We build coolant distribution units for liquid-cooled server racks. We need the piping manifold that joins pump, heat exchanger, racks and return: one supply run and one return run, each dividing into two branches.

1. Volume: 400 a year. Middle price: long service matters more than the lowest cost.
2. Coolant: 25% propylene glycol, 20 to 50 °C, 66 °C at most. Working pressure 6 bar, rated pressure 10 bar.
3. Flow: 500 l/min per run, half per branch. At most 1.5 m/s in the main pipes, away from nozzles and fittings. At most 0.2 bar lost per run with clean strainers.
4. Room: 1200 mm wide, 1200 deep, 1500 high. Dry mass at most 120 kg. Only the six nozzles carry it.
5. Nozzles: flat faces, full-face gaskets, ASME B16.5 Class 150 drilling. The 6 in nozzle has a hole at top centre; the others straddle the centre lines. Face centres, seen from the aisle, in mm right / back / up from the pump's:
   - pump, 2½ in: 0 / 0 / 0, manifold faces back
   - return inlet, 6 in: -23 / 248 / 861, back
   - heat exchanger, 3 in: 571 / 328 / 978, down
   - heat exchanger, 2½ in: 835 / 355 / 972, down
   - racks, 2½ in: 223 / -24 / 628, back
   - racks, 3 in: 239 / 222 / 151, back
6. Each branch is shut off by one hand with at most 250 N, and holds its setting.
7. Coolant must not run back through a stopped pump. Forward flow starts below 0.05 bar.
8. Strain to 50 micron in both heat exchanger branches and the 3 in rack branch. Each strainer is cleaned while the other branch runs, with 600 mm of free aisle.
9. Shut-offs and strainers come out with hand tools, without cutting pipe.
10. Connections: R¼ thermometer in each run, R¼ pressure transmitter in the 3 in rack branch, R¾ drain cock in the return, and plugged R½ ports at the pump and in both 2½ in branches.

---

## What flow and pressure ask of the pipe

500 l/min is 0.00833 m³/s. The 100 mm tubes and elbows have a 2 mm wall and a 96 mm bore, so the coolant runs at 0.00833/0.00724 = 1.15 m/s. In the 93 mm bore of the Ys and joints it runs at 0.00833/0.00679 = 1.23 m/s. Half the flow makes 1.08 m/s in a 76.1 mm branch and 1.52 m/s in a 65 mm one.

At 10 bar the hoop stress in plain tube is low: 1 × 144/(2 × 3) = 24 MPa in the 150 mm inlet tube, and 1 × 96/(2 × 2) = 24 MPa in the 100 mm tubes. The places to watch are the Y crotches, the strainers' side openings and the flanges.

## Six fixed faces, two runs

The supply run goes from the pump toward the aisle, up a riser and into a Y. The return run drops from its inlet, passes forward low down, and rises in front to its own Y. All four valve levers point at the aisle when open and stand across the pipe when shut.

The 3 in rack nozzle lies 400 mm to the left of its valve and 476 mm below it. A line leaning 40° joins the two, and the strainer sits in that line. The heat exchanger strainers lie level at the top, their caps toward the aisle.

| Choice | Taken | Weighed | Why it loses |
|---|---|---|---|
| Main tube | 100 mm | 76.1 mm | 0.00833/0.00386 = 2.2 m/s, over the limit |
| Joints | Ferrules and clamps | Bolted flanges | A 229 mm plate flange 11.5 thick weighs about 3 kg; ten 100 mm joints need nearly 60 kg of them |
| Shut-off | Butterfly | Ball | A 140 mm ball with a 93 mm bore weighs 4.8 kg; the 8 mm disc plate weighs 0.4 kg |
| Non-return | Spring poppet | Swing flap | A flap's centre travels some 45 mm through 60°; the poppet shuts in 18 mm |
| Straining | One per strained branch | One per run | Cleaning would stop the run |

## Walls that bend tightly

The elbows have a centre-line radius of 1.5 diameters. A 100 mm tube with a 2 mm wall has a diameter-to-wall ratio of 50 and needs close mandrel tooling to stay smooth. At 3.5 mm the ratio is 29 and the bending is easier, but the tube weighs 8.5 kg/m against 4.9. Over 4.2 m of elbows and straight tubes that adds 15 kg and brings the manifold to about 128 kg, 8 over the limit. I take the thinner wall and pay for the tooling.

The Ys, for their crotches, and the ferrules keep 3.5 mm. The bore steps by 1.5 mm where they are welded to the thinner tube.

## Joints that open again

Each clamp's V groove rides on the 20° backs of two ferrules. The gasket's bead goes from 5.5 to 4.8 mm and its web from 2 to 1.6 mm. The largest clamp joint sees 1 × π/4 × 122² = 11.7 kN at 10 bar. Both flanks of the groove turn that outward, into a ring tension of only 11.7 × tan 20°/π = 1.4 kN, before friction and gasket load.

Two joints in the return main use interlocking ferrules. A spigot centres them and their faces close metal to metal, so pipe weight does not rock on rubber.

## A valve that holds its setting

The disc's rim presses 0.6 mm into a 7 mm rubber seat. Ribs on the seat sit in grooves of both body halves, seal their joint and keep the seat in its pocket. At 10 bar the larger disc takes 7.0 kN. The lower bush carries half: 3500/(18 × 16) = 12 MPa on acetal.

I allow 35 N·m on the stem. Its 14 mm square then sees 35 000/(0.208 × 14³) = 61 MPa, a little more because the corners are clipped by the 18 mm round. A steel socket moulded into the lever spreads this load in the plastic. A sprung trigger drops its tooth into notches at 0, 30, 60 and 90°, and horns on the notch plate end the stroke.

The port on the return's right elbow leans 30° outward, clear of the hand on the open lever.

## Dirt that leaves with the element

Coolant passes inward through 50 micron mesh on a perforated core. The side cores have 480 holes of 10 mm, 37 700 mm² in all, nearly ten times the 70 mm outlet. The ring between mesh and shell has 3930 mm², about the same as the branch, so the flow does not speed up there.

The core's turned nose carries the only O-ring into a bored socket. Behind the ring a cup, 106 mm across in a 108.3 mm shell, steers the nose and brings the dirt out. Side elements come out with their caps. The in-line one is lifted by a bail once the elbow and cone above it are off.

A cap unclamped on coolant trapped at 6 bar would be pushed toward the aisle with 0.6 × 11.7 = 7.0 kN. So each side shell, the highest point of its branch, has an R¼ vent cock on top. Its boss is saddled on the outside and leaves the bore flush, to let the cup pass. The in-line strainer has its vent cock on the elbow above it. With the branch shut off at both ends, the cock is opened before the clamp; all three spouts point away from the aisle.

## Stopping backflow at the pump

A spring of about 10 N holds the poppet on its ring, 75 mm in mean diameter: 10/4418 N/mm² = 0.023 bar to open. A lift of 18 mm gives π × 70 × 18 = 3960 mm², just over the 3850 mm² throat.

## Pieces, materials and processes

| Pieces | Material | Process | What it asks |
|---|---|---|---|
| Tubes, shells, Ys | 316 | Sawn, mitres milled | Stock sizes, plane cuts |
| Elbows | 316 | Bent | One radius per size, close mandrel tooling at 100 mm |
| Reducers | 316 | Spun, faced | Straight cone |
| Flanges | 316 | Laser cut, faced | Plate thickness |
| Ferrules, shell ends, noses, caps, poppet | 316 | Turned | Seal face and bore in one chucking |
| Valve bodies | 316 | Turned from bar, milled | Two equal halves |
| Discs | 316 | Investment cast, turned, polished | Stock on rim and stems |
| Clamps | 304 | Investment cast | Groove open to the pull |
| Seats, ribbed gaskets | EPDM | Compression moulded | Parting off the sealing lines |
| Valve bushes; poppet bush | Acetal; PTFE | Turned | Plain bores |
| Levers | PA6-GF30 on a 304 insert | Injection moulded | 3 mm walls, draft, open underside |
| Triggers, notch plates | 304 | Laser cut | Flat outlines |
| Cores | 316 | Laser cut, rolled, seam welded | Plain strip at the seam |

At 1600 levers a year a mould is justified. Screws, lock nuts, rivets, swing bolts, O-rings, mesh, plugs, instruments, the drain cock and the vent cocks are bought.

## Order of assembly

1. Weld each spool in a fixture, clean and passivate. No rubber is present yet.
2. Stretch each seat over its disc, add the bushes, close the body halves, then fit notch plate and lever.
3. Build the check valve: guide, bush, circlip, spring, poppet, inlet body.
4. Join spools and valves, each with its gasket and clamp.
5. Weld up the elements, fit their rings and push them in. The in-line one goes in before its cone.
6. Fit the instruments and cocks, test with water, flush and cap.

## Check against the brief

| Need | Verdict |
|---|---|
| 1. Price, service | Not costed. Long service isn't shown: wear of seats and bushes, and the gaskets' set at 66 °C, have to be tested |
| 2. 10 bar, 66 °C | To be tested: plain tube is at 24 MPa, but crotches, side openings and light flanges need a pressure test. The wetted steel, EPDM, PTFE and bronze suit 25% glycol at 66 °C |
| 3. Speed | Met: 1.15 m/s in the main tubes and 1.23 in the Ys, under 1.5 |
| 3. Loss | To be tested: estimate 0.13 bar |
| 4. Room | Met: 1095 × 1062 × 1375 mm over flanges, clamp nuts and vent cocks, within 1200 × 1200 × 1500 |
| 4. Mass | To be tested: about 113 kg by estimate, which is 128 kg less the 4.2 m × 3.6 kg/m = 15 kg that the 2 mm wall saves. That is near enough to the limit that the first manifold must be weighed |
| 4. Support | To be tested: each run hangs on its three flanges alone, and how they share the weight is not worked out. Each nozzle's load, with the pipes' growth in heat, is needed before release |
| 5. Nozzles | Met as drawn: drilling as given, faces within 0.5 mm of their positions along each axis |
| 6. Hand force | To be tested: 250 N at 120 mm gives 30 N·m, less than the 35 N·m the stem is sized for; if a valve needs more than 30 N·m, its lever must be longer before release. For 35 N·m the hand moves out to 140 mm, which at the supply's right valve brings it up to a clamp of the return, so room there has to be worked out first |
| 6. Holding the setting | Met: the trigger's 6 mm tooth stands in a 6.5 mm notch, 27 mm out, which leaves 0.5/27 rad = 1.1° of play; the lever's 6.4 mm slot for the trigger adds at least 0.4/27 rad = 0.8° |
| 7. Backflow | To be tested: 0.023 bar by calculation |
| 8. Straining, cleaning | Met for mesh and the side strainers' room: a drawn element reaches 100 mm in front of the pipework, of the 600 mm free. Isolation stays open: each branch has one valve and needs another beyond the flange, which the buyer has yet to confirm. To be tested for the in-line one, which is opened some 670 mm behind the foremost pipe: the reach to its clamps must be worked out |
| 9. Removal | To be tested: hand tools suffice, but a valve comes out only if its pipes can be eased about 4.6 mm apart, to clear a gasket bead at each end; how far they give must be calculated first |
| 10. Connections | Met, but the thermometers' dials face back, away from the aisle: unless the buyer can read them there, their bosses must turn |

Weak spots still open:

- The flanges are 11.5 and 14.5 mm thick, lighter than the standard's, and depend on full-face gaskets. Their bending has to be calculated.
- The drain cock sits 350 mm above the return's lowest pipe. The loop below it empties only when a joint is opened, so the cock should move down to that pipe.
- The isolated branches have no drain. Opening a side strainer spills about 3.5 litres, so it needs a tray, which isn't in the model, or a drain cock.
- No instrument reads the pressure drop across a mesh, and the core's strength against one is still to be tested. The buyer must set the drop at which to clean, and say how it is read.

The longer lever is not in the model: whether it is needed waits for the valves' measured torque.

design.py (build123d, millimetres) builds the pieces and their assembly, and ends with product, the parts list, where each made piece names the folder of its shop programs. Its other words: bodies: what moves as one, the first standing still; joins: how the copies of a body hold; joints: a tree, each at 0 in the pose drawn; stops: copies that meet at the end of a range; springs: their two ends; order: each copy with the way it comes from, and how far; show: about six seconds of the product at work; stands: false if it is held, hung or bolted down; mounted: what a wall, door or bench holds; part_of: the larger machine; yearly: how many are made in a year; spec: the ratings, loads, sizes and flows of such a product. Part 1 of 2:

FILE: design.py
"""Piping manifold of a coolant distribution unit: a supply run and a return run in welded stainless tube."""
from collections import defaultdict, namedtuple
from math import asin, cos, degrees, radians, tan

from build123d import *


# Tube: outside, wall, bend radius; face and bead circle of its ISO 2852 clamp ferrule
Tube = namedtuple("Tube", "od wall bend face bead", defaults=(0, 0, 0))
T150 = Tube(150, 3)
T100 = Tube(100, 3.5, 0, 119, 110)  # Ys and joints
THIN = Tube(100, 2, 152)  # elbows and straight tubes, for their mass
T76 = Tube(76.1, 3, 114, 91, 83.5)
T65 = Tube(65, 3, 95)
SHELL = Tube(114.3, 3, 0, 130, 122)
TUBES = {"Inlet tube": (T150, 60), "Short tube": (THIN, 86), "Middle tube": (THIN, 127), "Long tube": (THIN, 150),
         "Riser tube": (THIN, 120), "Drain tube": (THIN, 150), "Pump tube": (T76, 43), "Outlet tube": (T65, 46),
         "Drop tube": (T65, 25), "Strainer shell": (SHELL, 385), "Inline shell": (SHELL, 283)}
ELBOWS = {"Elbow 100": (THIN, 90), "Port elbow": (THIN, 90), "Sensor elbow": (THIN, 90), "Half elbow": (THIN, 45),
          "Elbow 76": (T76, 90), "Vent elbow": (T76, 90), "Elbow 65": (T65, 90)}
REDUCERS = {"Inlet reducer": (T100, T150, 140), "Port reducer": (T65, T100, 140),
            "Short reducer": (T76, T100, 92), "Valve reducer": (T76, T100, 115), "Long reducer": (T76, T100, 155)}
SPUN_WALL = 3
Y_ANGLE = 45
Y_PIECES = {"Y stem": (148, Y_ANGLE / 2), "Y arm": (142, Y_ANGLE)}  # length, second mitre
SUPPLY_Y = Vector(0, 0, 585)
RETURN_Y = Vector(196, -116, 640.3)
INLINE_LEAN = 40

# Light flanges, drilled to ASME B16.5 Class 150: tube, outside, thickness, bolt circle, holes, hole. Flat faces for full-face gaskets
FLANGES = {"Flange DN150": (T150, 279.4, 14.5, 241.3, 8, 22.2), "Flange DN80": (T76, 190.5, 11.5, 152.4, 4, 19),
           "Flange DN65": (T65, 177.8, 11.5, 139.7, 4, 19)}

# Side holes: distance from the piece's start, angle round it, diameter
NECK, DRAIN_HOLE, VENT_HOLE, ELBOW_TOP = 20, 24, 10, 225
PORT_LEAN = 30  # the return's port leans outward, clear of the hand on the open lever beside it
BRANCH_AT, BRANCH_L = 46, 80
HOLES = {"Riser tube": (104, 0, NECK), "Drain tube": (75, 0, DRAIN_HOLE), "Port elbow": (24, ELBOW_TOP - PORT_LEAN, NECK),
         "Sensor elbow": (24, ELBOW_TOP, NECK), "Port reducer": (124, 0, NECK), "Strainer shell": (BRANCH_AT, 0, T76.od - 2 * T76.wall),
         "Strainer shell vent": (100, 180, VENT_HOLE), "Vent elbow": (16, 180 - INLINE_LEAN, NECK)}  # both at the top
# ISO 7-1 Rp threads: major diameter, pitch, minor diameter, and a depth that takes the longest taper male
R14, R12, R34 = (13.157, 1.337, 11.5, 13.5), (20.955, 1.814, 18.63, 18), (26.441, 1.814, 24.12, 20)
BOSSES = {"Port boss": (27, 43, R12), "Sensor boss": (NECK, 10, R14), "Gauge boss": (NECK, 28, R14), "Drain boss": (38, 22, R34), "Vent boss": (NECK, 16, R14)}
BOSS_SINK, BOSS_SHOULDER = 5, 12

# Clamp joints
FERRULE_L, RIM, BEVEL = 15.9, 2.85, 20
GASKET_T, GAP = 2, 1.6  # free and clamped
BEAD_H, GROOVE_R, GROOVE_DEPTH = 5.5, 2, 1.6  # the bead fills both grooves, which squeeze it to 4.8
ILINE = Tube(108, 7.5, 0, 121)  # hub and face of the interlocking ferrules
ILINE_L, ILINE_HUB_L, ILINE_RIM, RECESS, RECESS_D = 30, 22, 6.5, 5, 108
CLAMPS = {"Jaw 76": (T76, RIM + GAP / 2, 18), "Jaw 100": (T100, RIM + GAP / 2, 18), "Jaw 114": (SHELL, RIM + GAP / 2, 18),
          "I-line jaw": (ILINE, ILINE_RIM, 26), "Clamp half": (T100, RIM + GAP / 2, 20)}  # ferrule, half grip, width
SPLIT, CLAMP_BACK, ROOT_PLAY = 2, 7, 1.5
LUG, PIN_UP, PIN_D, FORK, LINK_W, LINK_T = 8, 10, 6, 8.4, 14, 8
TOE_AT, TOE_W, TOE_H = 7, 3.5, 2.5  # on the fork's tips
OVAL, OVAL_AT, OVAL_DEPTH = (6, 5), 143, 0.8  # recess in the back of an I-line jaw
EAR_D, EAR_H, EAR_HOLE = 20, 23, 11
NUTS = {"Clamp nut": (36, 16), "I-line nut": (26, 6)}  # height, round skirt
NUT_AF, NUT_TAP, SWING_L = 16, 17, 39

# Butterfly valves: z along the pipe
BODY_L, BODY_T, BODY_RIM, FLAT, BOLT_IN = 45, 14, 36.5, 3, 12
SEAT_T, POCKET, SEAT_RELIEF, SQUEEZE, STEM_GRIP = 7, 12.5, 2, 0.6, 0.6
KEY_AT, KEY_W, KEY_DEPTH, KEY_H, KEY_TAPER = 2.5, 3, 2, 3, 0.5  # a rib on each side of the seat, squeezed into a groove of the body
STEM_D, SQUARE, STEM_TAP, DISC_T, DISC_HUB, CROWN = 18, 14, 14, 8, 23, 0.5
BUSH_D, UPPER_BUSH, LOWER_BUSH = 20, 26, 16
# Lever, trigger and notch plate: z up the stem from the body's flat, x along the lever
PLATE_T, PLATE_R, NOTCH_R, NOTCH_W, NOTCHES, HORN_R, HORN_W, PLATE_SCREW = 4, 30, 27, 6.5, (0, 30, 60, 90), 35, 10, (16, 7)
LEVER_L, LEVER_W, LEVER_TOP, LEVER_WALL, HUB_R, STEM_TOP, DRAFT = 162, 21, 45, 3, 20, 37, 1
HUB_Z, GRIP_Z, TIP_Z, SLOPE_X, FLARE_X = 5, 27, 33, 38, 75  # the lever's lower edge, which the squeezed trigger still stands out of
RIB, TIE, INSERT_W, INSERT_R, INSERT_WALL, WELL_R, SLOT_W = 3, 4.4, 18, 3, 2.5, 9.5, 6.4
PIVOT, PIVOT_D, PIVOT_L, TRIGGER_T, TRIGGER_L, TRIGGER_Z, TRIGGER_SWING = (32, 32), 4, 30, 6, 130, (16, 25), 8.5
SPRING_X, STOP_X = 54, 100
PANEL_X, PANEL_L, PANEL_W, PANEL_DEPTH = 88, 124, 8, 0.5  # sunk in the lever's back

# Check valve
CHECK_L, CHECK_SEAT, THROAT_R, CHAMBER_R, HEAD_R, HEAD_T, LIFT = 56, 20, 35, 53.5, 41.5, 8, 18
POPPET_STEM, POPPET_L, GUIDE_R, GUIDE_T, GUIDE_DEEP, GUIDE_BUSH, COLLAR_T = 12, 58, CHAMBER_R - 0.2, 4, 14, 17, 2
GUIDE_AT = CHECK_L + GAP + GUIDE_DEEP - GUIDE_T
POPPET_RING, DOVETAIL_R, DOVETAIL_MOUTH, DOVETAIL_DEPTH, NOSE_T, POPPET_TAP = (71, 4), 39.6, 3.6, 3.4, 3, 11
CLIP_GROOVE, CLIP_AT = (16.2, 1.1), GUIDE_T + 0.2
SPRINGS = {"Trigger spring": (1, 9, 6, 24, LEVER_TOP - LEVER_WALL - TRIGGER_Z[1]),  # wire, outside, coils, free, fitted
           "Check spring": (1.4, 21, 5, 49, GUIDE_AT - COLLAR_T - CHECK_SEAT - HEAD_T)}

# Strainers
END_L, END_RIM, CAP_T, CAP_D, COLLAR, ROD_D, ROD_L, ROD_SUNK, CONE_L = 14, 5, 17, 105, (32, 4), 20, 95, 10, 62
# Their elements, and the sockets that these seal in
CORE_ID, CORE_T, MESH_T, SPIGOT_L = 76, 2, 1, 14
CORE_HOLE, CORE_PITCH, CORE_COLUMNS, CORE_STEP, CORE_MARGIN = 10, 14, 20, 17.5, 20  # 45% open
SOCKET_D, SOCKET_L, SOCKET_WALL, LEAD_L, LEAD_ANGLE = 81, 16, 5.5, 4.5, 20
CORE_CORD, RING_AT, RING_W, GLAND = 2.5, 5.5, 3.4, 2.2  # the ring is stretched 1% on its root, and squeezed 12%
NOSE_SEAT, NOSE_L, CUP_R, CUP_DEPTH = 21, 30, 53, 6
LID_T, LID_LUG, LEDGE, BAIL_D, BAIL_W, BAIL_H, BAIL_R = 6, 16, 2, 5, 64, 30, 10
END_PLAY, LID_PLAY = 2, 0.3  # of each element, for the scatter of the shell's cut and welds; the in-line one has a part of it over its lid
CORES = {"Strainer core": TUBES["Strainer shell"][1] + FERRULE_L + GAP - END_PLAY - NOSE_SEAT,
         "Inline core": TUBES["Inline shell"][1] + FERRULE_L + GAP - END_PLAY - NOSE_SEAT - LID_T}

UP = (Align.CENTER, Align.CENTER, Align.MIN)
X, Y, Z = Vector(1, 0, 0), Vector(0, 1, 0), Vector(0, 0, 1)


def bore(t):
    """Inside radius of a tube."""
    return t.od / 2 - t.wall


def lip(t, rim=RIM):
    """(r, z) of a clamp lip, from the edge of its face at z = 0 over the bevel to the neck."""
    return [(t.face / 2, 0), (t.face / 2, rim), (t.od / 2, rim + (t.face - t.od) / 2 * tan(radians(BEVEL)))]


def far_lip(t, z):
    """The same from the neck to a face at z."""
    return [(r, z - h) for r, h in reversed(lip(t))]


def turned(profile, *grooves):
    """An (r, z) profile revolved, with a gasket groove in each face given as (tube, z, the way it looks)."""
    with BuildPart() as part:
        with BuildSketch(Plane.XZ):
            Polygon(*profile, align=None)
        revolve(axis=Axis.Z)
        for t, z, way in grooves:
            with Locations((0, 0, z + way * (GROOVE_R - GROOVE_DEPTH))):
                Torus(t.bead / 2, GROOVE_R, mode=Mode.SUBTRACT)
    return part.part


def sleeve(inside, outside, z0, z1):
    return turned([(inside, z0), (outside, z0), (outside, z1), (inside, z1)])


def side_hole(name):
    """The plane on the pipe's axis from which a side hole goes out."""
    at, angle, _ = HOLES[name]
    return Plane((0, 0, at), x_dir=Z, z_dir=X.rotate(Axis.Z, angle))


def pierced(name, pipe):
    with BuildPart() as part:
        add(pipe)
        for hole in (name, f"{name} vent"):
            if hole in HOLES:
                with BuildSketch(side_hole(hole)):
                    Circle(HOLES[hole][2] / 2)
                extrude(amount=SHELL.od, mode=Mode.SUBTRACT)
    return part.part


# Pipework
def make_tube(name):
    t, length = TUBES[name]
    return pierced(name, sleeve(bore(t), t.od / 2, 0, length))


def make_elbow(name):
    t, angle = ELBOWS[name]
    with BuildPart() as elbow:
        with BuildLine(Plane.XZ):
            CenterArc((t.bend, 0), t.bend, 180, -angle)
        with BuildSketch():
            Circle(t.od / 2)
            Circle(bore(t), mode=Mode.SUBTRACT)
        sweep()
    return pierced(name, elbow.part)


def make_reducer(name):
    small, large, length = REDUCERS[name]
    return pierced(name, turned([(small.od / 2 - SPUN_WALL, 0), (small.od / 2, 0), (large.od / 2, length), (large.od / 2 - SPUN_WALL, length)]))


def make_y_piece(name):
    """Its two mitres meet at the origin, the middle of the Y."""
    length, mitre = Y_PIECES[name]
    with BuildPart() as piece:
        add(sleeve(bore(T100), T100.od / 2, 0, length))
        for lean in (Y_ANGLE / 2, -mitre):
            split(bisect_by=Plane((0, 0, 0), z_dir=Z.rotate(Axis.Y, lean)))
    return piece.part


def make_branch():
    """The strainer's side branch, saddled on the shell, whose axis is x."""
    with BuildPart() as branch:
        add(sleeve(bore(T76), T76.od / 2, 0, BRANCH_L))
        Cylinder(SHELL.od / 2, SHELL.od, rotation=(0, 90, 0), mode=Mode.SUBTRACT)
    return branch.part


def make_flange(name):
    t, od, thick, circle, count, hole = FLANGES[name]
    with BuildPart() as flange:
        Cylinder(od / 2, thick, align=UP)
        Hole(bore(t))
        with PolarLocations(circle / 2, count, 45):
            Hole(hole / 2)
    return flange.part


def make_boss(name):
    body, height, (thread, _, core, depth) = BOSSES[name]
    neck, passage, floor = NECK / 2 - 0.1, R14[2] / 2, height - depth - 3
    outside = [(neck, BOSS_SHOULDER), (body / 2, BOSS_SHOULDER), (body / 2, height)] if body > NECK else [(neck, height)]
    point = [(core / 2, floor), (passage, floor - (core / 2 - passage) / tan(radians(59)))] if core > 2 * passage else []
    return turned([(passage, -BOSS_SINK), (neck, -BOSS_SINK), *outside, (thread / 2, height), (thread / 2, height - depth), (core / 2, height - depth), *point])


def make_saddle_boss(name, t):
    """Saddled on the tube, whose axis is along x, so that its seam lies open and without a gap all round."""
    body, height, (thread, _, core, depth) = BOSSES[name]
    with BuildPart() as boss:
        add(sleeve(core / 2, body / 2, -BOSS_SINK, height))
        with Locations((0, 0, height)):
            Hole(thread / 2, depth)
        with Locations((0, 0, -t.od / 2)):
            Cylinder(t.od / 2, t.od, rotation=(0, 90, 0), mode=Mode.SUBTRACT)
    return boss.part


# Clamp joints
def ferrule_profile(t):
    return [(bore(t), 0), *lip(t), (t.od / 2, FERRULE_L), (bore(t), FERRULE_L)]


def make_ferrule(t):
    return turned(ferrule_profile(t), (t, 0, -1))


def iline_profile(male):
    """The faces of a pair close metal to metal, which fixes the gasket's squeeze."""
    r, nose = bore(T100), RECESS - GAP
    face = [(r, -nose), (RECESS_D / 2 - 0.1, -nose), (RECESS_D / 2 - 0.1, 0)] if male else [(r, RECESS), (RECESS_D / 2, RECESS), (RECESS_D / 2, 0)]
    return [*face, *lip(ILINE, ILINE_RIM), (ILINE.od / 2, ILINE_HUB_L), (T100.od / 2, ILINE_HUB_L + 2), (T100.od / 2, ILINE_L), (r, ILINE_L)]


def make_iline_ferrule(male):
    return turned(iline_profile(male))


def make_iline_gasket():
    """The recess centres it; squeezed, it stops short of the bore."""
    return sleeve(bore(T100) + 2.2, RECESS_D / 2 - 0.2, -GASKET_T / 2, GASKET_T / 2)


def make_gasket(t):
    with BuildPart() as gasket:
        add(sleeve(bore(t) + 0.3, t.face / 2, -GASKET_T / 2, GASKET_T / 2))
        with BuildSketch(Plane.XZ):
            with Locations((t.bead / 2, 0)):
                SlotOverall(BEAD_H, 2 * GROOVE_R, rotation=90)
        revolve(axis=Axis.Z)
    return gasket.part


def clamp_radii(name):
    """Root of the groove, back of the ring, and where the bolt stands."""
    r = CLAMPS[name][0].face / 2
    return r + ROOT_PLAY, r + CLAMP_BACK, r + CLAMP_BACK + LUG


def half_ring(name):
    """Half a clamp, whose V groove rides on the bevels of two ferrules."""
    t, grip, width = CLAMPS[name]
    root, back, _ = clamp_radii(name)
    mouth = t.od / 2 + 2.5
    flank = [(r, grip + (t.face / 2 - r) * tan(radians(BEVEL))) for r in (root, mouth)]
    side = [*flank, (mouth, width / 2), (back, width / 2)]
    with BuildPart() as ring:
        with BuildSketch(Plane.XZ) as section:
            Polygon(*side, *[(r, -z) for r, z in reversed(side)], align=None)
            fillet(section.vertices().filter_by_position(Axis.X, root - 0.1, root + 0.1), 0.8)
            fillet(section.vertices().group_by(Axis.X)[-1], 2)
        revolve(axis=Axis.Z)
        split(bisect_by=Plane((0, SPLIT, 0), z_dir=Y))
    return ring.part


def make_jaw(name, drilled=True):
    """Both jaws of a hinged clamp are alike: the webbed fork takes the link, the other the swing bolt, whose nut its toes keep from sliding off."""
    width = CLAMPS[name][2]
    root, back, pin = clamp_radii(name)
    end, toe, top = pin + LUG, pin + TOE_AT, 2 * PIN_UP - SPLIT
    with BuildPart() as jaw:
        with BuildSketch() as cheeks:
            Polygon((-end, SPLIT), (toe + TOE_W, SPLIT), (toe + TOE_W, top + TOE_H), (toe, top + TOE_H), (toe, top), (0, top),
                    tuple((back - 2) * X.rotate(Axis.Z, 135))[:2], (-end, top - 2), align=None)
            fillet([v for v in cheeks.vertices() if v.X < -pin and v.Y > PIN_UP], 4)
            fillet([v for v in cheeks.vertices() if v.X > toe + 1 and v.Y > top], 2)
            Circle(root + 1, mode=Mode.SUBTRACT)
        extrude(amount=width / 2, both=True)
        Box(3 * end, 3 * end, FORK, mode=Mode.SUBTRACT)
        add(half_ring(name))
        if name == "I-line jaw":
            with BuildSketch(Plane((back * cos(radians(OVAL_AT)), 0, 0), x_dir=X, z_dir=Y)):
                Ellipse(*OVAL)
            add(extrude(amount=back, mode=Mode.PRIVATE) - Cylinder(back - OVAL_DEPTH, width, mode=Mode.PRIVATE), mode=Mode.SUBTRACT)
        if drilled:
            with Locations((-pin, PIN_UP), (pin, PIN_UP)):
                Hole(PIN_D / 2 + 0.1)
    return jaw.part


def make_clamp_half():
    root, _, bolt = clamp_radii("Clamp half")
    with BuildPart() as half:
        with BuildSketch(Plane((0, SPLIT, 0), x_dir=X, z_dir=Y)):
            Rectangle(2 * bolt, EAR_D)
            with Locations((-bolt, 0), (bolt, 0)):
                Circle(EAR_D / 2)
                Circle(EAR_HOLE / 2, mode=Mode.SUBTRACT)
        extrude(amount=EAR_H - SPLIT)
        Cylinder(root + 1, 2 * EAR_D, mode=Mode.SUBTRACT)
        add(half_ring("Clamp half"))
    return half.part


def make_link():
    with BuildPart() as link:
        with BuildSketch():
            SlotCenterToCenter(2 * PIN_UP, LINK_W, rotation=90)
        extrude(amount=LINK_T / 2, both=True)
        with Locations((0, -PIN_UP), (0, PIN_UP)):
            Hole(PIN_D / 2 + 0.1)
    return link.part


def make_clamp_nut(name):
    height, skirt = NUTS[name]
    with BuildPart() as nut:
        add(make_hexagon(NUT_AF, skirt, height))
        add(turned([(0, 0), (10, 0), (10, height - 3), (7, height), (0, height)]), mode=Mode.INTERSECT)
        Cylinder(NUT_AF / 2 - 0.25, skirt, align=UP)
        add(turned([(0, 0), (4, 0), (4, NUT_TAP), (3.4, NUT_TAP), (3.4, NUT_TAP + 4), (0, NUT_TAP + 6)]), mode=Mode.SUBTRACT)  # M8
    return nut.part


# Butterfly valve
def body_sizes(t):
    """Radii of the seat's pocket and of the rim, and the height of the flat under the notch plate."""
    return bore(t) + SEAT_T, bore(t) + BODY_RIM, bore(t) + BODY_RIM - FLAT


def key_radii(t):
    return bore(t) + KEY_AT, bore(t) + KEY_AT + KEY_W


def body_screws(t):
    return [(body_sizes(t)[1] - BOLT_IN) * X.rotate(Axis.Z, angle) for angle in range(45, 360, 90)]


def body_profile(t):
    pocket, rim, _ = body_sizes(t)
    return [(bore(t), POCKET), (pocket, POCKET), (pocket, 0), (rim - 1, 0), (rim, 1), (rim, BODY_T - 1), (rim - 1, BODY_T),
            (t.face / 2 - 1, BODY_T), (t.od / 2, BODY_T + 7), *far_lip(t, BODY_L), (bore(t), BODY_L)]


def make_valve_body(t):
    pocket, rim, flat = body_sizes(t)
    with BuildPart() as body:
        add(turned(body_profile(t), (t, BODY_L, 1)))
        add(sleeve(*key_radii(t), POCKET, POCKET + KEY_DEPTH), mode=Mode.SUBTRACT)
        split(bisect_by=Plane.YZ.offset(flat), keep=Keep.BOTTOM)
        with BuildSketch():  # seat of both bushes, blind at the lower one
            with Locations(((rim - pocket - LOWER_BUSH) / 2, 0)):
                SlotCenterToCenter(rim + pocket + LOWER_BUSH, BUSH_D)
            split(bisect_by=Plane.XZ)
        revolve(axis=Axis.X, mode=Mode.SUBTRACT)
        with Locations(*body_screws(t)):
            Hole(4.5)
        with Locations(Plane.YZ.offset(flat)), Locations(PLATE_SCREW):
            Hole(2.5, 10)  # M5
    return body.part


def make_seat(t):
    """Its ribs key it into both halves and seal their joint. Its outer corners are cut back, so that the squeezed rubber has somewhere to go."""
    (inner, outer), tip = key_radii(t), POCKET + KEY_H
    side = [(bore(t), POCKET), (inner, POCKET), (inner + KEY_TAPER, tip), (outer - KEY_TAPER, tip), (outer, POCKET), (bore(t) + SEAT_T, POCKET - SEAT_RELIEF)]
    with BuildPart() as seat:
        add(turned([*side, *[(r, -z) for r, z in reversed(side)]]))
        Cylinder(STEM_D / 2 - STEM_GRIP, 2 * t.od, rotation=(0, 90, 0), mode=Mode.SUBTRACT)
    return seat.part


def stem_ends(t):
    """x of the stem's foot, of the start of its square, and of its top."""
    pocket, _, flat = body_sizes(t)
    return -pocket - LOWER_BUSH, flat + PLATE_T, flat + STEM_TOP


def disc_blank(t, stock=0):
    """Plate, rib and stems. The plate's edge is a full round, whose crown is turned to a sphere and polished."""
    (foot, _, top), r = stem_ends(t), bore(t) + SQUEEZE
    with BuildPart() as disc:
        with BuildSketch(Plane.XZ):
            SlotOverall(2 * (r + CROWN), DISC_T)
            split(bisect_by=Plane.YZ)
        revolve(axis=Axis.Z)
        Cylinder(DISC_HUB / 2, 2 * t.od, rotation=(0, 90, 0))
        fillet(disc.edges(Select.NEW), 3)
        Sphere(r + stock, rotation=(0, 90, 0), mode=Mode.INTERSECT)
        with BuildSketch(Plane.YZ.offset(foot)):
            Circle(STEM_D / 2 + stock)
        extrude(amount=top - foot)
    return disc.part


def make_disc(t):
    foot, square, top = stem_ends(t)
    with BuildPart() as disc:
        add(disc_blank(t))
        with BuildSketch(Plane.YZ.offset(square)):
            Circle(STEM_D)
            Rectangle(SQUARE, SQUARE, mode=Mode.SUBTRACT)
        extrude(amount=top - square, mode=Mode.SUBTRACT)
        with Locations(Plane.YZ.offset(top)):
            Hole(3, STEM_TAP)  # M6
        with Locations(Plane((foot, 0, 0), z_dir=-X)):
            CounterSinkHole(1, 2, 4, 90)  # for the lathe's centre
    return disc.part


def make_bush(length):
    return sleeve(STEM_D / 2 + 0.05, BUSH_D / 2, 0, length)

def plate_outline():
    with BuildSketch() as plate:
        Circle(PLATE_R)
        for angle, side in ((NOTCHES[0], -1), (NOTCHES[-1], 1)):  # horns that end the stroke
            with Locations(Rot(Z=angle) * Pos(HORN_R / 2, side * (NOTCH_W + HORN_W) / 2)):
                RectangleRounded(HORN_R, HORN_W, 2)
        with Locations(*[Rot(Z=angle) * Pos(NOTCH_R + 10, 0) for angle in NOTCHES]):
            Rectangle(20, NOTCH_W, mode=Mode.SUBTRACT)
        Circle(STEM_D / 2 + 0.4, mode=Mode.SUBTRACT)
    return plate.sketch


def plate_screws():
    return [(side * PLATE_SCREW[0], side * PLATE_SCREW[1], PLATE_T) for side in (1, -1)]


def make_notch_plate():
    with BuildPart() as plate:
        extrude(plate_outline(), PLATE_T)
        with Locations(*plate_screws()):
            CounterSinkHole(2.75, 5.6, counter_sink_angle=90)
    return plate.part


def lever_plan(inset):
    """Hub, flare and arm, so far inside the lever's skin."""
    hub, arm = HUB_R - inset, LEVER_W / 2 - inset
    lean = degrees(asin((hub - arm) / FLARE_X))
    side = [Y.rotate(Axis.Z, -lean) * hub, X * FLARE_X + Y * arm, X * (LEVER_L - LEVER_W / 2) + Y * arm]
    with BuildSketch() as plan:
        Circle(hub)
        Polygon(*[(p.X, -p.Y) for p in side], *[(p.X, p.Y) for p in reversed(side)], align=None)
        with Locations((side[-1].X, 0)):
            Circle(arm)
    return plan.sketch

def lever_block(inset):
    return extrude(lever_plan(inset), LEVER_TOP - inset, taper=DRAFT)


def lever_ribs():
    """The boss round the insert, its ribs, and two cells that guide the trigger and carry the latch's load to the hub."""
    front, rear = NOTCH_R - 0.6, PIVOT[0] + 6
    with BuildSketch() as ribs:
        with Locations(((front - TIE + rear) / 2, 0)):
            Rectangle(rear - front + TIE, 2 * HUB_R)
        with Locations((front, 0)):
            Rectangle(rear, SLOT_W, align=(Align.MIN, Align.CENTER), mode=Mode.SUBTRACT)
        with Locations(*[((front + rear - RIB) / 2, side * (SLOT_W / 2 + TIE + HUB_R / 2)) for side in (1, -1)]):
            Rectangle(rear - front - RIB, HUB_R, mode=Mode.SUBTRACT)
        RectangleRounded(INSERT_W + 2 * INSERT_WALL, INSERT_W + 2 * INSERT_WALL, INSERT_R + INSERT_WALL)
        for angle in (45, -45):
            Rectangle(3 * HUB_R, RIB, rotation=angle)
        Rectangle(front - RIB / 2, RIB, align=(Align.MIN, Align.CENTER))
        add(lever_plan(LEVER_WALL / 2), mode=Mode.INTERSECT)
    return ribs.sketch


def under_lever():
    """All that lies below the lever's lower edge."""
    with BuildPart() as under:
        with BuildSketch(Plane.XZ):
            Polygon((-60, -30), (LEVER_L + 40, -30), (LEVER_L + 40, TIP_Z), (TRIGGER_L, TIP_Z), (FLARE_X, GRIP_Z), (SLOPE_X, HUB_Z), (-60, HUB_Z), align=None)
        extrude(amount=60, both=True)
    return under.part


def make_lever(drilled=True):
    ceiling = LEVER_TOP - LEVER_WALL
    swing = radians(TRIGGER_SWING)
    stop = PIVOT[1] - (PIVOT[1] - TRIGGER_Z[1]) / cos(swing) + (STOP_X + 0.4 * RIB - PIVOT[0]) * tan(swing)
    with BuildPart() as lever:
        add(lever_block(0))
        fillet(lever.edges().group_by(Axis.Z)[-1], 3)
        add(lever_block(LEVER_WALL), mode=Mode.SUBTRACT)
        extrude(Pos(0, 0, ceiling) * lever_ribs(), HUB_Z - ceiling, taper=DRAFT / 2)
        with BuildSketch(Plane.XY.offset(ceiling)):  # rib that stops the trigger
            with Locations((STOP_X, 0)):
                Rectangle(RIB, LEVER_W - 4)
        extrude(amount=stop - ceiling, taper=DRAFT)
        with BuildSketch(Plane.XY.offset(ceiling)):  # rib across the tip, where the hand pushes
            with Locations((LEVER_L - LEVER_W / 2, 0)):
                Rectangle(RIB, LEVER_W - 4)
        extrude(amount=GRIP_Z - ceiling, taper=DRAFT)
        with BuildSketch(Plane.XY.offset(ceiling)):  # spring peg
            with Locations((SPRING_X, 0)):
                SlotOverall(6.6, 2.4, rotation=90)
        extrude(amount=-3, taper=5)
        add(under_lever(), mode=Mode.SUBTRACT)
        with BuildSketch(Plane.XY.offset(STEM_TOP)):
            RectangleRounded(INSERT_W, INSERT_W, INSERT_R)
        extrude(amount=-STEM_TOP, mode=Mode.SUBTRACT)
        with BuildSketch(Plane.XY.offset(LEVER_TOP)):  # well for the screw
            Circle(WELL_R)
        extrude(amount=STEM_TOP + LEVER_WALL - LEVER_TOP, taper=2, mode=Mode.SUBTRACT)
        Hole(3.3)
        with BuildSketch(Plane.XY.offset(LEVER_TOP)):
            with Locations((PANEL_X, 0)):
                SlotOverall(PANEL_L, PANEL_W)
        extrude(amount=-PANEL_DEPTH, taper=10, mode=Mode.SUBTRACT)
        if drilled:
            with Locations(Plane.XZ), Locations(PIVOT):
                Hole(PIVOT_D / 2 - 0.05)
    return lever.part


def make_lever_insert():
    """The steel socket for the stem's square, round which the lever is moulded."""
    with BuildPart() as insert:
        with BuildSketch(Plane.XY.offset(HUB_Z)):
            RectangleRounded(INSERT_W, INSERT_W, INSERT_R)
            RectangleRounded(SQUARE + 0.1, SQUARE + 0.1, 1, mode=Mode.SUBTRACT)
        extrude(amount=STEM_TOP - HUB_Z)
    return insert.part


def trigger_outline():
    (x, z), (low, high) = PIVOT, TRIGGER_Z
    reach = x - NOTCH_R
    with BuildSketch() as trigger:
        Polygon((NOTCH_R, 0.6), (x + 2, 0.6), (x + 12, low), (TRIGGER_L - 4.5, low), (TRIGGER_L - 4.5, high), (x + reach, high), (x + reach, z), (NOTCH_R, z), align=None)
        with Locations(PIVOT):
            Circle(reach)
        with Locations((TRIGGER_L - 4.5, (low + high) / 2)):
            Circle((high - low) / 2)
        with Locations((SPRING_X, high + 1.5)):  # tang in the spring
            Rectangle(3, 3)
    return trigger.sketch


def make_trigger():
    with BuildPart() as trigger:
        extrude(trigger_outline(), TRIGGER_T / 2, both=True)
        with Locations(PIVOT):
            Hole(PIVOT_D / 2 + 0.1)
    return trigger.part


def make_spring(name):
    wire, outside, _, _, fitted = SPRINGS[name]
    return sleeve(outside / 2 - wire, outside / 2, 0, fitted)


# Check valve
def check_profile(inlet):
    outside = [(bore(T100), 0), *lip(T100), (T100.od / 2, 20), (SHELL.od / 2, 32), *far_lip(SHELL, CHECK_L)]
    if inlet:  # with the flat seat
        return outside + [(CHAMBER_R, CHECK_L), (CHAMBER_R, 34), (HEAD_R + 3, CHECK_SEAT), (THROAT_R, CHECK_SEAT), (THROAT_R, 12)]
    ledge = CHECK_L - GUIDE_DEEP  # for the guide; the wall under the clamp's lip stays whole
    return outside + [(CHAMBER_R, CHECK_L), (CHAMBER_R, ledge), (CHAMBER_R - 2, ledge), (CHAMBER_R - 2, 34), (bore(T100), 22)]


def make_check_body(inlet):
    return turned(check_profile(inlet), (T100, 0, -1), (SHELL, CHECK_L, 1))


def poppet_profile():
    """The rim round the ring's recess lands on the seat."""
    boss, stem = GUIDE_BUSH / 2, POPPET_STEM / 2 - 0.05
    return [(0, DOVETAIL_DEPTH), (DOVETAIL_R, DOVETAIL_DEPTH), (DOVETAIL_R, 0), (HEAD_R, 0), (HEAD_R, HEAD_T), (boss, HEAD_T),
            (boss, HEAD_T + 3), (stem, HEAD_T + 3), (stem, POPPET_L - 1), (stem - 1, POPPET_L), (0, POPPET_L)]


def make_poppet():
    with BuildPart() as poppet:
        add(turned(poppet_profile()))
        Cylinder(2.5, POPPET_TAP, align=UP, mode=Mode.SUBTRACT)  # M5
    return poppet.part


def poppet_nose_profile():
    """Screwed into the poppet's recess, its lip traps the ring in a half dovetail."""
    tip = DOVETAIL_R - DOVETAIL_MOUTH
    return [(5.6, -NOSE_T), (14, -NOSE_T), (tip, 0.3), (tip, 0.6), (tip + 0.6 - DOVETAIL_DEPTH, DOVETAIL_DEPTH), (2.75, DOVETAIL_DEPTH), (2.75, 2.85 - NOSE_T)]


def make_poppet_nose():
    return turned(poppet_nose_profile())


def guide_outline():
    with BuildSketch() as guide:
        Circle(GUIDE_R)
        Circle(GUIDE_R - 5, mode=Mode.SUBTRACT)
        Circle(14)
        with PolarLocations(GUIDE_R / 2, 3):
            Rectangle(GUIDE_R - 4, 6)
        Circle(GUIDE_BUSH / 2 + 0.1, mode=Mode.SUBTRACT)
    return guide.sketch


def make_guide():
    with BuildPart() as guide:
        extrude(guide_outline(), GUIDE_T)
    return guide.part


def guide_bush_profile():
    """Collar and circlip hold it square in the guide; the collar seats the spring, and the nose stops the poppet."""
    nose, r = CHECK_SEAT + HEAD_T + 3 + LIFT - GUIDE_AT, GUIDE_BUSH / 2
    floor, far = CLIP_GROOVE[0] / 2, CLIP_AT + CLIP_GROOVE[1]
    return [(POPPET_STEM / 2, nose), (r, nose), (r, -COLLAR_T), (12, -COLLAR_T), (12, 0), (r, 0),
            (r, CLIP_AT), (floor, CLIP_AT), (floor, far), (r, far), (r, 14), (POPPET_STEM / 2, 14)]


def make_guide_bush():
    return turned(guide_bush_profile())


# Strainers
def shell_end_profile(t):
    """Its bored socket takes an element's nose, and leads the ring in."""
    r = SOCKET_D / 2
    return [(r + SOCKET_WALL, -SOCKET_L), (r + SOCKET_WALL, 0), (SHELL.od / 2, 0), (SHELL.od / 2, END_RIM), (t.od / 2, END_L - 4), (t.od / 2, END_L),
            (bore(t), END_L), (bore(t), 0), (r, 0), (r, LEAD_L - SOCKET_L), (r + LEAD_L * tan(radians(LEAD_ANGLE)), -SOCKET_L)]


def make_shell_end(t):
    return turned(shell_end_profile(t))


def cap_profile():
    """The core is welded on its spigot, so that the rod draws the whole element."""
    top, edge, spigot = CAP_T + COLLAR[1], lip(SHELL), CORE_ID / 2 - 0.3
    return [(0, -SPIGOT_L), (spigot - 1, -SPIGOT_L), (spigot, 2 - SPIGOT_L), (spigot, 0), *edge, (CAP_D / 2, edge[-1][1]), (CAP_D / 2, CAP_T - 1), (CAP_D / 2 - 1, CAP_T),
            (COLLAR[0] / 2, CAP_T), (COLLAR[0] / 2 - COLLAR[1], top), (ROD_D / 2 + 0.25, top), (ROD_D / 2 + 0.25, top - ROD_SUNK), (0, top - ROD_SUNK)]


def make_cap():
    return turned(cap_profile(), (SHELL, 0, -1))


def rod_profile():
    r = ROD_D / 2
    return [(0, -ROD_SUNK), (r, -ROD_SUNK), (r, ROD_L - 2), (r - 2, ROD_L), (0, ROD_L)]


def make_rod():
    return turned(rod_profile())


def cone_cap_profile():
    return [(bore(SHELL) - LEDGE, 0), *lip(SHELL), (SHELL.od / 2, 14), (T76.od / 2, CONE_L - 16), *far_lip(T76, CONE_L),
            (bore(T76), CONE_L), (bore(T76), CONE_L - 17), (bore(SHELL) - LEDGE, 13)]


def make_cone_cap():
    return turned(cone_cap_profile(), (SHELL, 0, -1), (T76, CONE_L, 1))


def core_nose_profile():
    """It carries the element's one ring out with it. Its cup rides in the shell, steers the nose into the socket and lifts the dirt out."""
    r, root, seat, floor = SOCKET_D / 2 - 0.1, SOCKET_D / 2 - GLAND, CORE_ID / 2 + CORE_T + 0.3, NOSE_L - CUP_DEPTH
    low, high, front = RING_AT - RING_W / 2, RING_AT + RING_W / 2, SOCKET_L + 1
    return [(r - 1.5, 0), (r, 2.5), (r, low), (root, low), (root, high), (r, high), (r, front), (CUP_R - 3, front), (CUP_R, front + 3),
            (CUP_R, NOSE_L - 2), (CUP_R - 1, NOSE_L), (CUP_R - 2, NOSE_L), (CUP_R - 2, floor), (seat, floor), (seat, NOSE_SEAT), (bore(T76), NOSE_SEAT), (bore(T76), 0)]


def make_core_nose():
    return turned(core_nose_profile())


def core_columns(name):
    """(angle, z) of the first hole of each staggered column, and how many it has. A strip stays plain for the seam."""
    rows = int((CORES[name] - 2 * CORE_MARGIN - CORE_PITCH / 2) // CORE_PITCH) + 1
    return [(180 + CORE_STEP * (k - (CORE_COLUMNS - 1) / 2), CORE_MARGIN + k % 2 * CORE_PITCH / 2) for k in range(CORE_COLUMNS)], rows


def make_core(name):
    columns, rows = core_columns(name)
    with BuildPart() as core:
        add(sleeve(CORE_ID / 2, CORE_ID / 2 + CORE_T, 0, CORES[name]))
        with Locations(*[Rot(Z=angle) * Pos(CORE_ID / 2, 0, z + row * CORE_PITCH) * Rot(Y=90) for angle, z in columns for row in range(rows)]):
            Cylinder(CORE_HOLE / 2, 4 * CORE_T, mode=Mode.SUBTRACT)
    return core.part


def lid_outline():
    """Shuts the in-line core; its four lugs centre it in the shell, under the cap's ledge."""
    with BuildSketch() as lid:
        with PolarLocations(bore(SHELL) / 2, 4):
            Rectangle(bore(SHELL), LID_LUG)
        Circle(bore(SHELL) - 0.5, mode=Mode.INTERSECT)
        Circle(CORE_ID / 2 + CORE_T)
    return lid.sketch


def make_core_lid():
    with BuildPart() as lid:
        extrude(lid_outline(), LID_T)
    return lid.part


def make_bail():
    """The in-line element's handle."""
    with BuildPart() as bail:
        with BuildLine(Plane.XZ):
            FilletPolyline((-BAIL_W / 2, 0), (-BAIL_W / 2, BAIL_H), (BAIL_W / 2, BAIL_H), (BAIL_W / 2, 0), radius=BAIL_R)
        with BuildSketch():
            with Locations((-BAIL_W / 2, 0)):
                Circle(BAIL_D / 2)
        sweep()
    return bail.part


def make_hexagon(af, z0, z1, hole=0):
    with BuildPart() as part:
        with BuildSketch(Plane.XY.offset(z0)):
            RegularPolygon(af / 2, 6, major_radius=False)
            if hole:
                Circle(hole / 2, mode=Mode.SUBTRACT)
        extrude(amount=z1 - z0)
    return part.part


def make_bolt():
    return make_hexagon(16, 0, 6.4) + turned([(0, -60), (5, -60), (5, 0), (0, 0)])


def make_cap_screw():
    return turned([(0, -40), (4, -40), (4, 0), (6.5, 0), (6.5, 7.2), (5.8, 8), (0, 8)]) - make_hexagon(6, 4, 8)


def make_button_screw():
    return turned([(0, -16), (3, -16), (3, 0), (5.25, 0), (5.25, 0.5), (4.75, 1.3), (2.4, 3.3), (0, 3.3)]) - make_hexagon(4, 1.2, 4)


def make_sunk_screw():
    return turned([(0, -12), (2.5, -12), (2.5, -3.1), (5.6, 0), (0, 0)]) - make_hexagon(3, -2, 0)


def make_lock_nut(d, af, hexagon, height):
    return make_hexagon(af, 0, hexagon, d) + turned([(d / 2, hexagon), (0.47 * af, hexagon), (0.4 * af, height), (d / 2, height)])


def make_circlip():
    inner = CLIP_GROOVE[0] / 2
    with BuildPart() as clip:
        with BuildSketch():
            with Locations((0, 0.5)):
                Circle(inner + 1.8)
            with Locations((0, -inner)):  # lugs
                RectangleRounded(10.1, 6.6, 1.5)
            Circle(inner, mode=Mode.SUBTRACT)
            Rectangle(3.3, 2 * inner, align=(Align.CENTER, Align.MAX), mode=Mode.SUBTRACT)
            with Locations((-3.35, -9.6), (3.35, -9.6)):
                Circle(0.85, mode=Mode.SUBTRACT)
        extrude(amount=1)
    return clip.part


def make_rivet(grip):
    head = [(3, 0), (5.25, 0), (4.2, 2.2), (2.2, 3.3), (0, 3.6)]
    return turned(head + [(r, -grip - z) for r, z in reversed(head)])


def make_grooved_pin():
    return Cylinder(PIVOT_D / 2, PIVOT_L, align=UP)


def make_o_ring(inside, cord):
    return Torus((inside + cord) / 2, cord / 2)


def make_swing_bolt():
    with BuildPart() as bolt:
        Cylinder(LINK_W / 2, LINK_T)
        with BuildSketch(Plane.XZ):
            Circle(3.98)
        extrude(amount=-SWING_L)
        Hole(PIN_D / 2 + 0.05)
    return bolt.part


def make_mesh(core):
    """It lies outside the core, where the coolant comes from. Its coarse inner layer drains all of the fine cloth to the holes."""
    return sleeve(CORE_ID / 2 + CORE_T, CORE_ID / 2 + CORE_T + MESH_T, 8, CORES[core] - 5)


def make_plug():
    return turned([(0, -10), (R12[0] / 2, -10), (R12[0] / 2, 0), (0, 0)]) - make_hexagon(10, -5, 0)


def make_transmitter():
    with BuildPart() as sensor:
        add(turned([(0, -10), (R14[0] / 2, -10), (R14[0] / 2, 16), (15, 16), (17, 19), (17, 76), (15.5, 76), (15.5, 78), (17, 78), (17, 104), (0, 104)]))
        add(make_hexagon(22, 2, 16))
        face = Plane((0, 0, 96), x_dir=Y, z_dir=(1, 0, 1.5))
        split(bisect_by=face, keep=Keep.BOTTOM)
        with BuildSketch(face):  # display and keys
            with Locations((0, 1)):
                RectangleRounded(24, 10, 1.5)
            with Locations((-5, -10), (5, -10)):
                Circle(3)
        extrude(amount=-0.8, mode=Mode.SUBTRACT)
        with BuildSketch(Plane.YZ):  # M12 plug
            with Locations((0, 60)):
                Circle(6)
        extrude(amount=31)
    return sensor.part


def make_thermometer():
    dial = turned([(0, -75), (3, -75), (3, -10), (R14[0] / 2, -10), (R14[0] / 2, 12), (17, 12), (17, 15), (33, 26), (33, 29), (44, 34),
                   (47, 36), (47, 49), (45.5, 49), (45.5, 51), (47, 51), (47, 54), (44, 57), (41, 57), (41, 55), (0, 55)])
    return dial + make_hexagon(19, 2, 12)


def make_vent_cock():
    """Its spout points along x, away from the aisle."""
    with BuildPart() as cock:
        add(turned([(0, -10), (R14[0] / 2, -10), (R14[0] / 2, 22), (4, 22), (4, 25), (9, 25), (9, 33), (0, 33)]))
        add(make_hexagon(17, 1, 10))
        with BuildSketch(Plane.YZ):  # spout
            with Locations((0, 15)):
                Circle(3)
        extrude(amount=18)
    return cock.part


def make_drain_cock():
    with BuildPart() as cock:
        add(turned([(0, -14.5), (R34[0] / 2, -14.5), (R34[0] / 2, 18), (17, 18), (17, 24), (15.5, 24), (15.5, 26), (17, 26), (17, 33), (14, 36), (0, 36)]))
        add(make_hexagon(34, 1, 18))
        with Locations((-8, 0, 36)):  # spout
            add(turned([(0, 0), (6, 0), (6, 12), (4, 12), (4, 24), (2.5, 30), (0, 30)]))
        with Locations((7, 0, 36)):  # spindle
            add(make_hexagon(10, 0, 9))
    return cock.part


# Laying out: each copy's place, how it is joined, and when it goes on
places, bodies = defaultdict(list), {"pipework": []}
joins, groups, fitting, joints, stops, springs, mouths = [], [], [], [], [], [], []


def put(piece, place, steps, way=None, travel=30, **words):
    """One more copy of a piece, put on from that way as the next of these steps."""
    places[piece].append(place)
    copy = f"{piece}-{len(places[piece])}"
    steps.append({"put": [copy], **({"from": way, "travel": travel} if steps and way else {}), **words})
    return copy


def group(way=None, travel=30):
    """The steps of a spool or valve that is built aside, then fitted from that way."""
    name = f"unit {len(groups) + 1}"
    groups.append({"group": name, "steps": []})
    fitting.append({"put": ["@" + name], **({"from": way, "travel": travel} if way else {})})
    return groups[-1]["steps"]


def axes(place):
    plane = Plane(place)
    return plane.x_dir, plane.y_dir, plane.z_dir


def hinged_clamp(jaw, at, room=70):
    """The swing bolt is on +x, its nut toward +y."""
    x, y, z = axes(at)
    width, pin = CLAMPS[jaw][2], clamp_radii(jaw)[2]
    rivet, nut = ("Long rivet", "I-line nut") if jaw == "I-line jaw" else ("Rivet", "Clamp nut")
    put(jaw, at * Rot(X=180), fitting, -y, room)
    put(jaw, at, fitting, y, 70)
    put("Link", at * Pos(-pin, 0), fitting, -x, 20)
    put("Swing bolt", at * Pos(pin, -PIN_UP), fitting, x, 20)
    for spot in ((-pin, PIN_UP), (-pin, -PIN_UP), (pin, -PIN_UP)):
        put(rivet, at * Pos(*spot, width / 2), fitting, z, width + 4)
    put(nut, at * Pos(pin, 2 * PIN_UP - SPLIT) * Rot(X=-90), fitting, y, 55)


def bolted_clamp(at):
    _, y, _ = axes(at)
    put("Clamp half", at * Rot(X=180), fitting, -y, 70)
    put("Clamp half", at, fitting, y, 70)
    for x in (-clamp_radii("Clamp half")[2], clamp_radii("Clamp half")[2]):
        put("Clamp bolt", at * Pos(x, -EAR_H) * Rot(X=90), fitting, -y, 105)
        put("Nut M10", at * Pos(x, EAR_H) * Rot(X=-90), fitting, y, 55)

def butterfly(t, at, steps):
    """A shut valve: its stem along x of this place, its lever along y."""
    size, n = round(t.od), len(places["Lever"]) + 1
    x, y, z = axes(at)
    pocket, _, flat = body_sizes(t)
    top = at * Plane.YZ.offset(flat).location
    disc = put(f"Disc {size}", at, steps)
    put(f"Seat {size}", at, steps, in_place="opened")  # a closed ring, pulled oval over the two stems
    put("Upper bush", at * Pos(pocket + 0.2, 0) * Rot(Y=90), steps, x, 70)
    put("Lower bush", at * Pos(-pocket, 0) * Rot(Y=-90), steps, -x, 20)
    put(f"Valve body {size}", at, steps, z)
    put(f"Valve body {size}", at * Rot(X=180), steps, -z)
    for spot in body_screws(t):
        put("Body screw", at * Pos(spot + Z * BODY_T), steps, z, 42)
        put("Nut M8", at * Pos(spot - Z * BODY_T) * Rot(X=180), steps, -z, 15)
    plate = put("Notch plate", top, steps, x, 40)
    for spot in plate_screws():
        put("Plate screw", top * Pos(spot), steps, x, 14)  # with threadlocker, like the lever's
    groups.insert(-1, {"group": f"lever {n}", "steps": (grip := [])})
    insert, lever = put("Lever insert", top, grip), put("Lever", top, grip, x, 40)
    spring = put("Trigger spring", top * Pos(SPRING_X, 0, TRIGGER_Z[1]), grip, -x, 35)
    trigger = put("Trigger", top * Rot(X=90), grip, -x, 40)
    pin = put("Trigger pin", top * Pos(PIVOT[0], PIVOT_L / 2, PIVOT[1]) * Rot(X=90), grip, z, PIVOT_L + 4)
    steps.append({"put": [f"@lever {n}"], "from": x, "travel": 40})
    washer = put("Lever washer", top * Pos(0, 0, STEM_TOP + LEVER_WALL), steps, x, 8)
    screw = put("Lever screw", top * Pos(0, 0, STEM_TOP + LEVER_WALL + 1.6), steps, x, 22)
    joins.extend([[lever, insert, "overmould"], [pin, lever, "press"]])
    bodies.update({f"disc {n}": [disc, insert, lever, spring, pin, washer, screw], f"trigger {n}": [trigger]})
    point = lambda x, z: (top * Pos(x, 0, z)).position
    joints.append({"name": f"valve {n}", "type": "hinge", "on": "pipework", "moves": f"disc {n}", "at": at.position, "axis": x,
                   "range": [0, 90], "after": {f"trigger {n}": TRIGGER_SWING}, "holds_by": [trigger, plate]})
    joints.append({"name": f"trigger {n}", "type": "hinge", "on": f"disc {n}", "moves": f"trigger {n}", "at": point(*PIVOT), "axis": -z, "range": [0, TRIGGER_SWING]})
    stops.extend({"joint": f"valve {n}", "at": angle, "between": [trigger, plate]} for angle in (0, 90))
    stops.extend({"joint": f"trigger {n}", "at": angle, "between": [trigger, other]} for angle, other in ((0, plate), (TRIGGER_SWING, lever)))
    springs.append({"copy": spring, "from": [f"trigger {n}", point(SPRING_X, TRIGGER_Z[1])], "to": [f"disc {n}", point(SPRING_X, LEVER_TOP - LEVER_WALL)]})

class Line:
    """Follows a pipe's centre line, and welds or clamps each piece to the last."""

    def __init__(self, point, heading, last=None, steps=None):
        self.point, self.heading, self.last, self.steps = point, heading, last, steps

    def place(self, ahead=0, back=False, x=None):
        return Plane(self.point + self.heading * ahead, x_dir=x, z_dir=-self.heading if back else self.heading).location

    def add(self, piece, place, length, travel=30):
        self.at, copy = place, put(piece, place, self.steps, self.heading, travel)
        if self.last:
            joins.append([self.last, copy, "weld"])  # TIG, under argon
        self.last, self.piece = copy, piece
        self.point += self.heading * length
        return self

    def straight(self, piece, length, back=False, x=None):
        return self.add(piece, self.place(length * back, back, x), length)

    def tube(self, piece, x=None, back=False):
        return self.straight(piece, TUBES[piece][1], back, x)

    def widen(self, piece):
        return self.straight(piece, REDUCERS[piece][2])

    def narrow(self, piece, x=None):
        return self.straight(piece, REDUCERS[piece][2], True, x)

    def bend(self, piece, heading, flipped=False):
        """An elbow's side hole lies near its end, or flipped, near its start."""
        t, angle = ELBOWS[piece]
        end = self.point + (self.heading + heading) * t.bend * tan(radians(angle / 2))
        origin, way, out = (self.point, self.heading, heading) if flipped else (end, -heading, -self.heading)
        self.add(piece, Plane(origin, x_dir=out - way * way.dot(out), z_dir=way).location, 0)
        self.point, self.heading = end, heading
        return self

    def flange(self, piece):
        self.straight(piece, FLANGES[piece][2], x=X)
        mouths.append((self.last, self.point - self.heading * 4))
        return self

    def port(self, boss, part, radius=T100.od / 2, hole=None):
        """A boss in the last piece's side hole, and what is screwed into it."""
        at = self.at * side_hole(hole or self.piece).offset(radius).location
        out = axes(at)[2]
        joins.append([self.last, put(boss, at, self.steps, out, 15), "weld"])
        instruments.append((part, at * Pos(0, 0, BOSSES[boss][1]), out))
        return self

    def ferrule(self, t):
        """Ends a spool, or starts one."""
        return self.straight(f"Ferrule {round(t.od)}", FERRULE_L, back=bool(self.last))

    def clamp(self, t, bolt, nut, bolted=False, room=70, travel=30):
        """A gasket, the next unit, and the clamp round both: its bolt on one side, its nut pointing one way."""
        at = Plane(self.point + self.heading * GAP / 2, x_dir=bolt, z_dir=bolt.cross(nut)).location
        put(f"Gasket {round(t.od)}", at, fitting, self.heading, 10)
        self.steps = group(self.heading, travel)
        if bolted:
            bolted_clamp(at)
        else:
            hinged_clamp(f"Jaw {round(t.od)}", at, room)
        self.point, self.last = self.point + self.heading * GAP, None
        return self

    def iline(self, bolt, nut):
        self.straight("I-line female", ILINE_L, back=True)
        put("I-line gasket", self.place(GAP / 2 - RECESS), fitting, self.heading, 12)
        self.steps = group(self.heading)
        hinged_clamp("I-line jaw", Plane(self.point, x_dir=bolt, z_dir=bolt.cross(nut)).location)
        self.last = None
        return self.straight("I-line male", ILINE_L)

    def valve(self, t, stem, bolted=False, turn=0):
        """The second clamp may be turned about the pipe."""
        lever = self.heading.cross(-stem)
        self.ferrule(t).clamp(t, -lever, stem, bolted)
        butterfly(t, self.place(BODY_L, True, stem), self.steps)
        self.point += self.heading * 2 * BODY_L
        pipe = Axis((0, 0, 0), self.heading)
        return self.clamp(t, -lever.rotate(pipe, turn), stem.rotate(pipe, turn), bolted).ferrule(t)

    def check_valve(self):
        """Laid from its outlet to its inlet."""
        self.ferrule(T100).clamp(T100, X, Z, bolted=True)
        way, start = self.heading, self.place(2 * CHECK_L + GAP, back=True)
        at = lambda z: start * Pos(0, 0, z)
        self.straight("Check outlet", CHECK_L)
        joins.append([self.last, put("Guide", at(GUIDE_AT), self.steps, way, 20), "weld"])
        bush = put("Guide bush", at(GUIDE_AT), self.steps, way, 35)
        put("Circlip", at(GUIDE_AT + CLIP_AT), self.steps, in_place="opened")
        foot = at(CHECK_SEAT + HEAD_T)
        spring = put("Check spring", foot, self.steps, way, 30)
        groups.insert(-1, {"group": "poppet", "steps": (steps := [])})
        poppet = put("Poppet", at(CHECK_SEAT), steps)
        bodies["poppet"] = [poppet, put("Poppet ring", at(CHECK_SEAT + DOVETAIL_DEPTH - POPPET_RING[1] / 2), steps, way, 10),
                            put("Poppet nose", at(CHECK_SEAT), steps, way, 10),
                            put("Poppet screw", at(CHECK_SEAT - NOSE_T) * Rot(X=180), steps, way, 15)]  # with threadlocker
        self.steps.append({"put": ["@poppet"], "from": way, "travel": 55})
        self.clamp(SHELL, X, -Z, travel=45).straight("Check inlet", CHECK_L, back=True)
        joints.append({"name": "check", "type": "slide", "on": "pipework", "moves": "poppet", "at": foot.position, "axis": -way, "range": [0, LIFT]})
        stops.extend({"joint": "check", "at": end, "between": [poppet, other]} for end, other in ((0, self.last), (LIFT, bush)))
        # The spring only lays the ring on its seat; back pressure closes the last 0.6 mm to the stop
        springs.append({"copy": spring, "from": ["poppet", foot.position], "to": ["pipework", at(GUIDE_AT - COLLAR_T).position]})
        return self.clamp(T100, X, Z, bolted=True).ferrule(T100)

    def shell_end(self, t):
        """Gives the floor of its socket, looking into the shell."""
        self.straight(f"Shell end {round(t.od)}", END_L)
        return self.at * Rot(X=180)

    def strainer(self, outlet):
        """A side-entry strainer on an upright line, which goes on from its outlet."""
        self.ferrule(T76)
        centre = self.point + Z * BRANCH_L
        self.add("Branch", Plane(centre, x_dir=Y, z_dir=-Z).location, 0)
        self.point, self.heading = centre - Y * BRANCH_AT, Y
        mouth, length = self.point, TUBES["Strainer shell"][1]
        self.add("Strainer shell", self.place(x=-Z), length)
        self.steps[-1]["from"] = Z
        self.port("Vent boss", "Vent cock", SHELL.od / 2, "Strainer shell vent")
        line = Line(mouth, -Y, self.last, self.steps).ferrule(SHELL)
        cap = line.clamp(SHELL, -X, Z, room=45, travel=length + 25).straight("Cap", CAP_T + COLLAR[1]).last
        element("Strainer core", self.shell_end(outlet) * Pos(0, 0, END_PLAY), cap, line.straight("Pull rod", ROD_L).steps)
        return self


def element(name, tip, closure, steps):
    """Core, mesh and nose, welded on to the cap or lid that shuts the core, and then the ring."""
    way, seat = -axes(tip)[2], tip * Pos(0, 0, NOSE_SEAT)
    core = put(name, seat, steps, way, 20)
    mesh = put(name.replace("core", "mesh"), seat, steps, way, CORES[name])  # seam welded all round at both ends
    joins.extend([core, other, "weld"] for other in (closure, mesh, put("Core nose", tip, steps, way, 15)))
    put("Core ring", tip * Pos(0, 0, RING_AT), steps, way, 10)


def inline_element(tip, steps):
    """It meets the flow with its lid. With the elbow and the cone above it unclamped, it is lifted out by its bail."""
    out, top = axes(tip)[2], NOSE_SEAT + CORES["Inline core"]
    groups.insert(0, {"group": "inline element", "steps": (aside := [])})
    lid = put("Core lid", tip * Pos(0, 0, top), aside)
    joins.append([lid, put("Bail", tip * Pos(0, 0, top + LID_T), aside, out, 10), "weld"])
    element("Inline core", tip, lid, aside)
    steps.append({"put": ["@inline element"], "from": out, "travel": top + 15})


def wye(centre):
    """The three lines that leave a Y: down, up to the left and up to the right."""
    steps, lines = group(-Y if groups else None, 350), []
    for piece, heading, x in (("Y stem", -Z, X), ("Y arm", LEFT, RIGHT), ("Y arm", RIGHT, LEFT)):
        lines.append(Line(centre, heading, lines[0].last if lines else None, steps).straight(piece, Y_PIECES[piece][0], x=x))
    joins.append([lines[1].last, lines[2].last, "weld"])
    lines[0].tube("Riser tube", Y).port("Gauge boss", "Thermometer")
    return lines


instruments = []
LEFT, RIGHT, SLANT = Z.rotate(Axis.Y, -Y_ANGLE), Z.rotate(Axis.Y, Y_ANGLE), -Z.rotate(Axis.Y, INLINE_LEAN)
ACROSS = X.rotate(Axis.Y, INLINE_LEAN)
PORT_R = T65.od / 2 + (T100.od - T65.od) / 2 * HOLES["Port reducer"][0] / REDUCERS["Port reducer"][2]
ELBOW_PORT_R = T100.od / 2 - 1.5  # the outside of the bend falls away
CLAMP_TURN = 30  # lifts that clamp's hinge away from the hand on the supply's right lever

supply, supply_left, supply_right = wye(SUPPLY_Y)
down, left, right = wye(RETURN_Y)
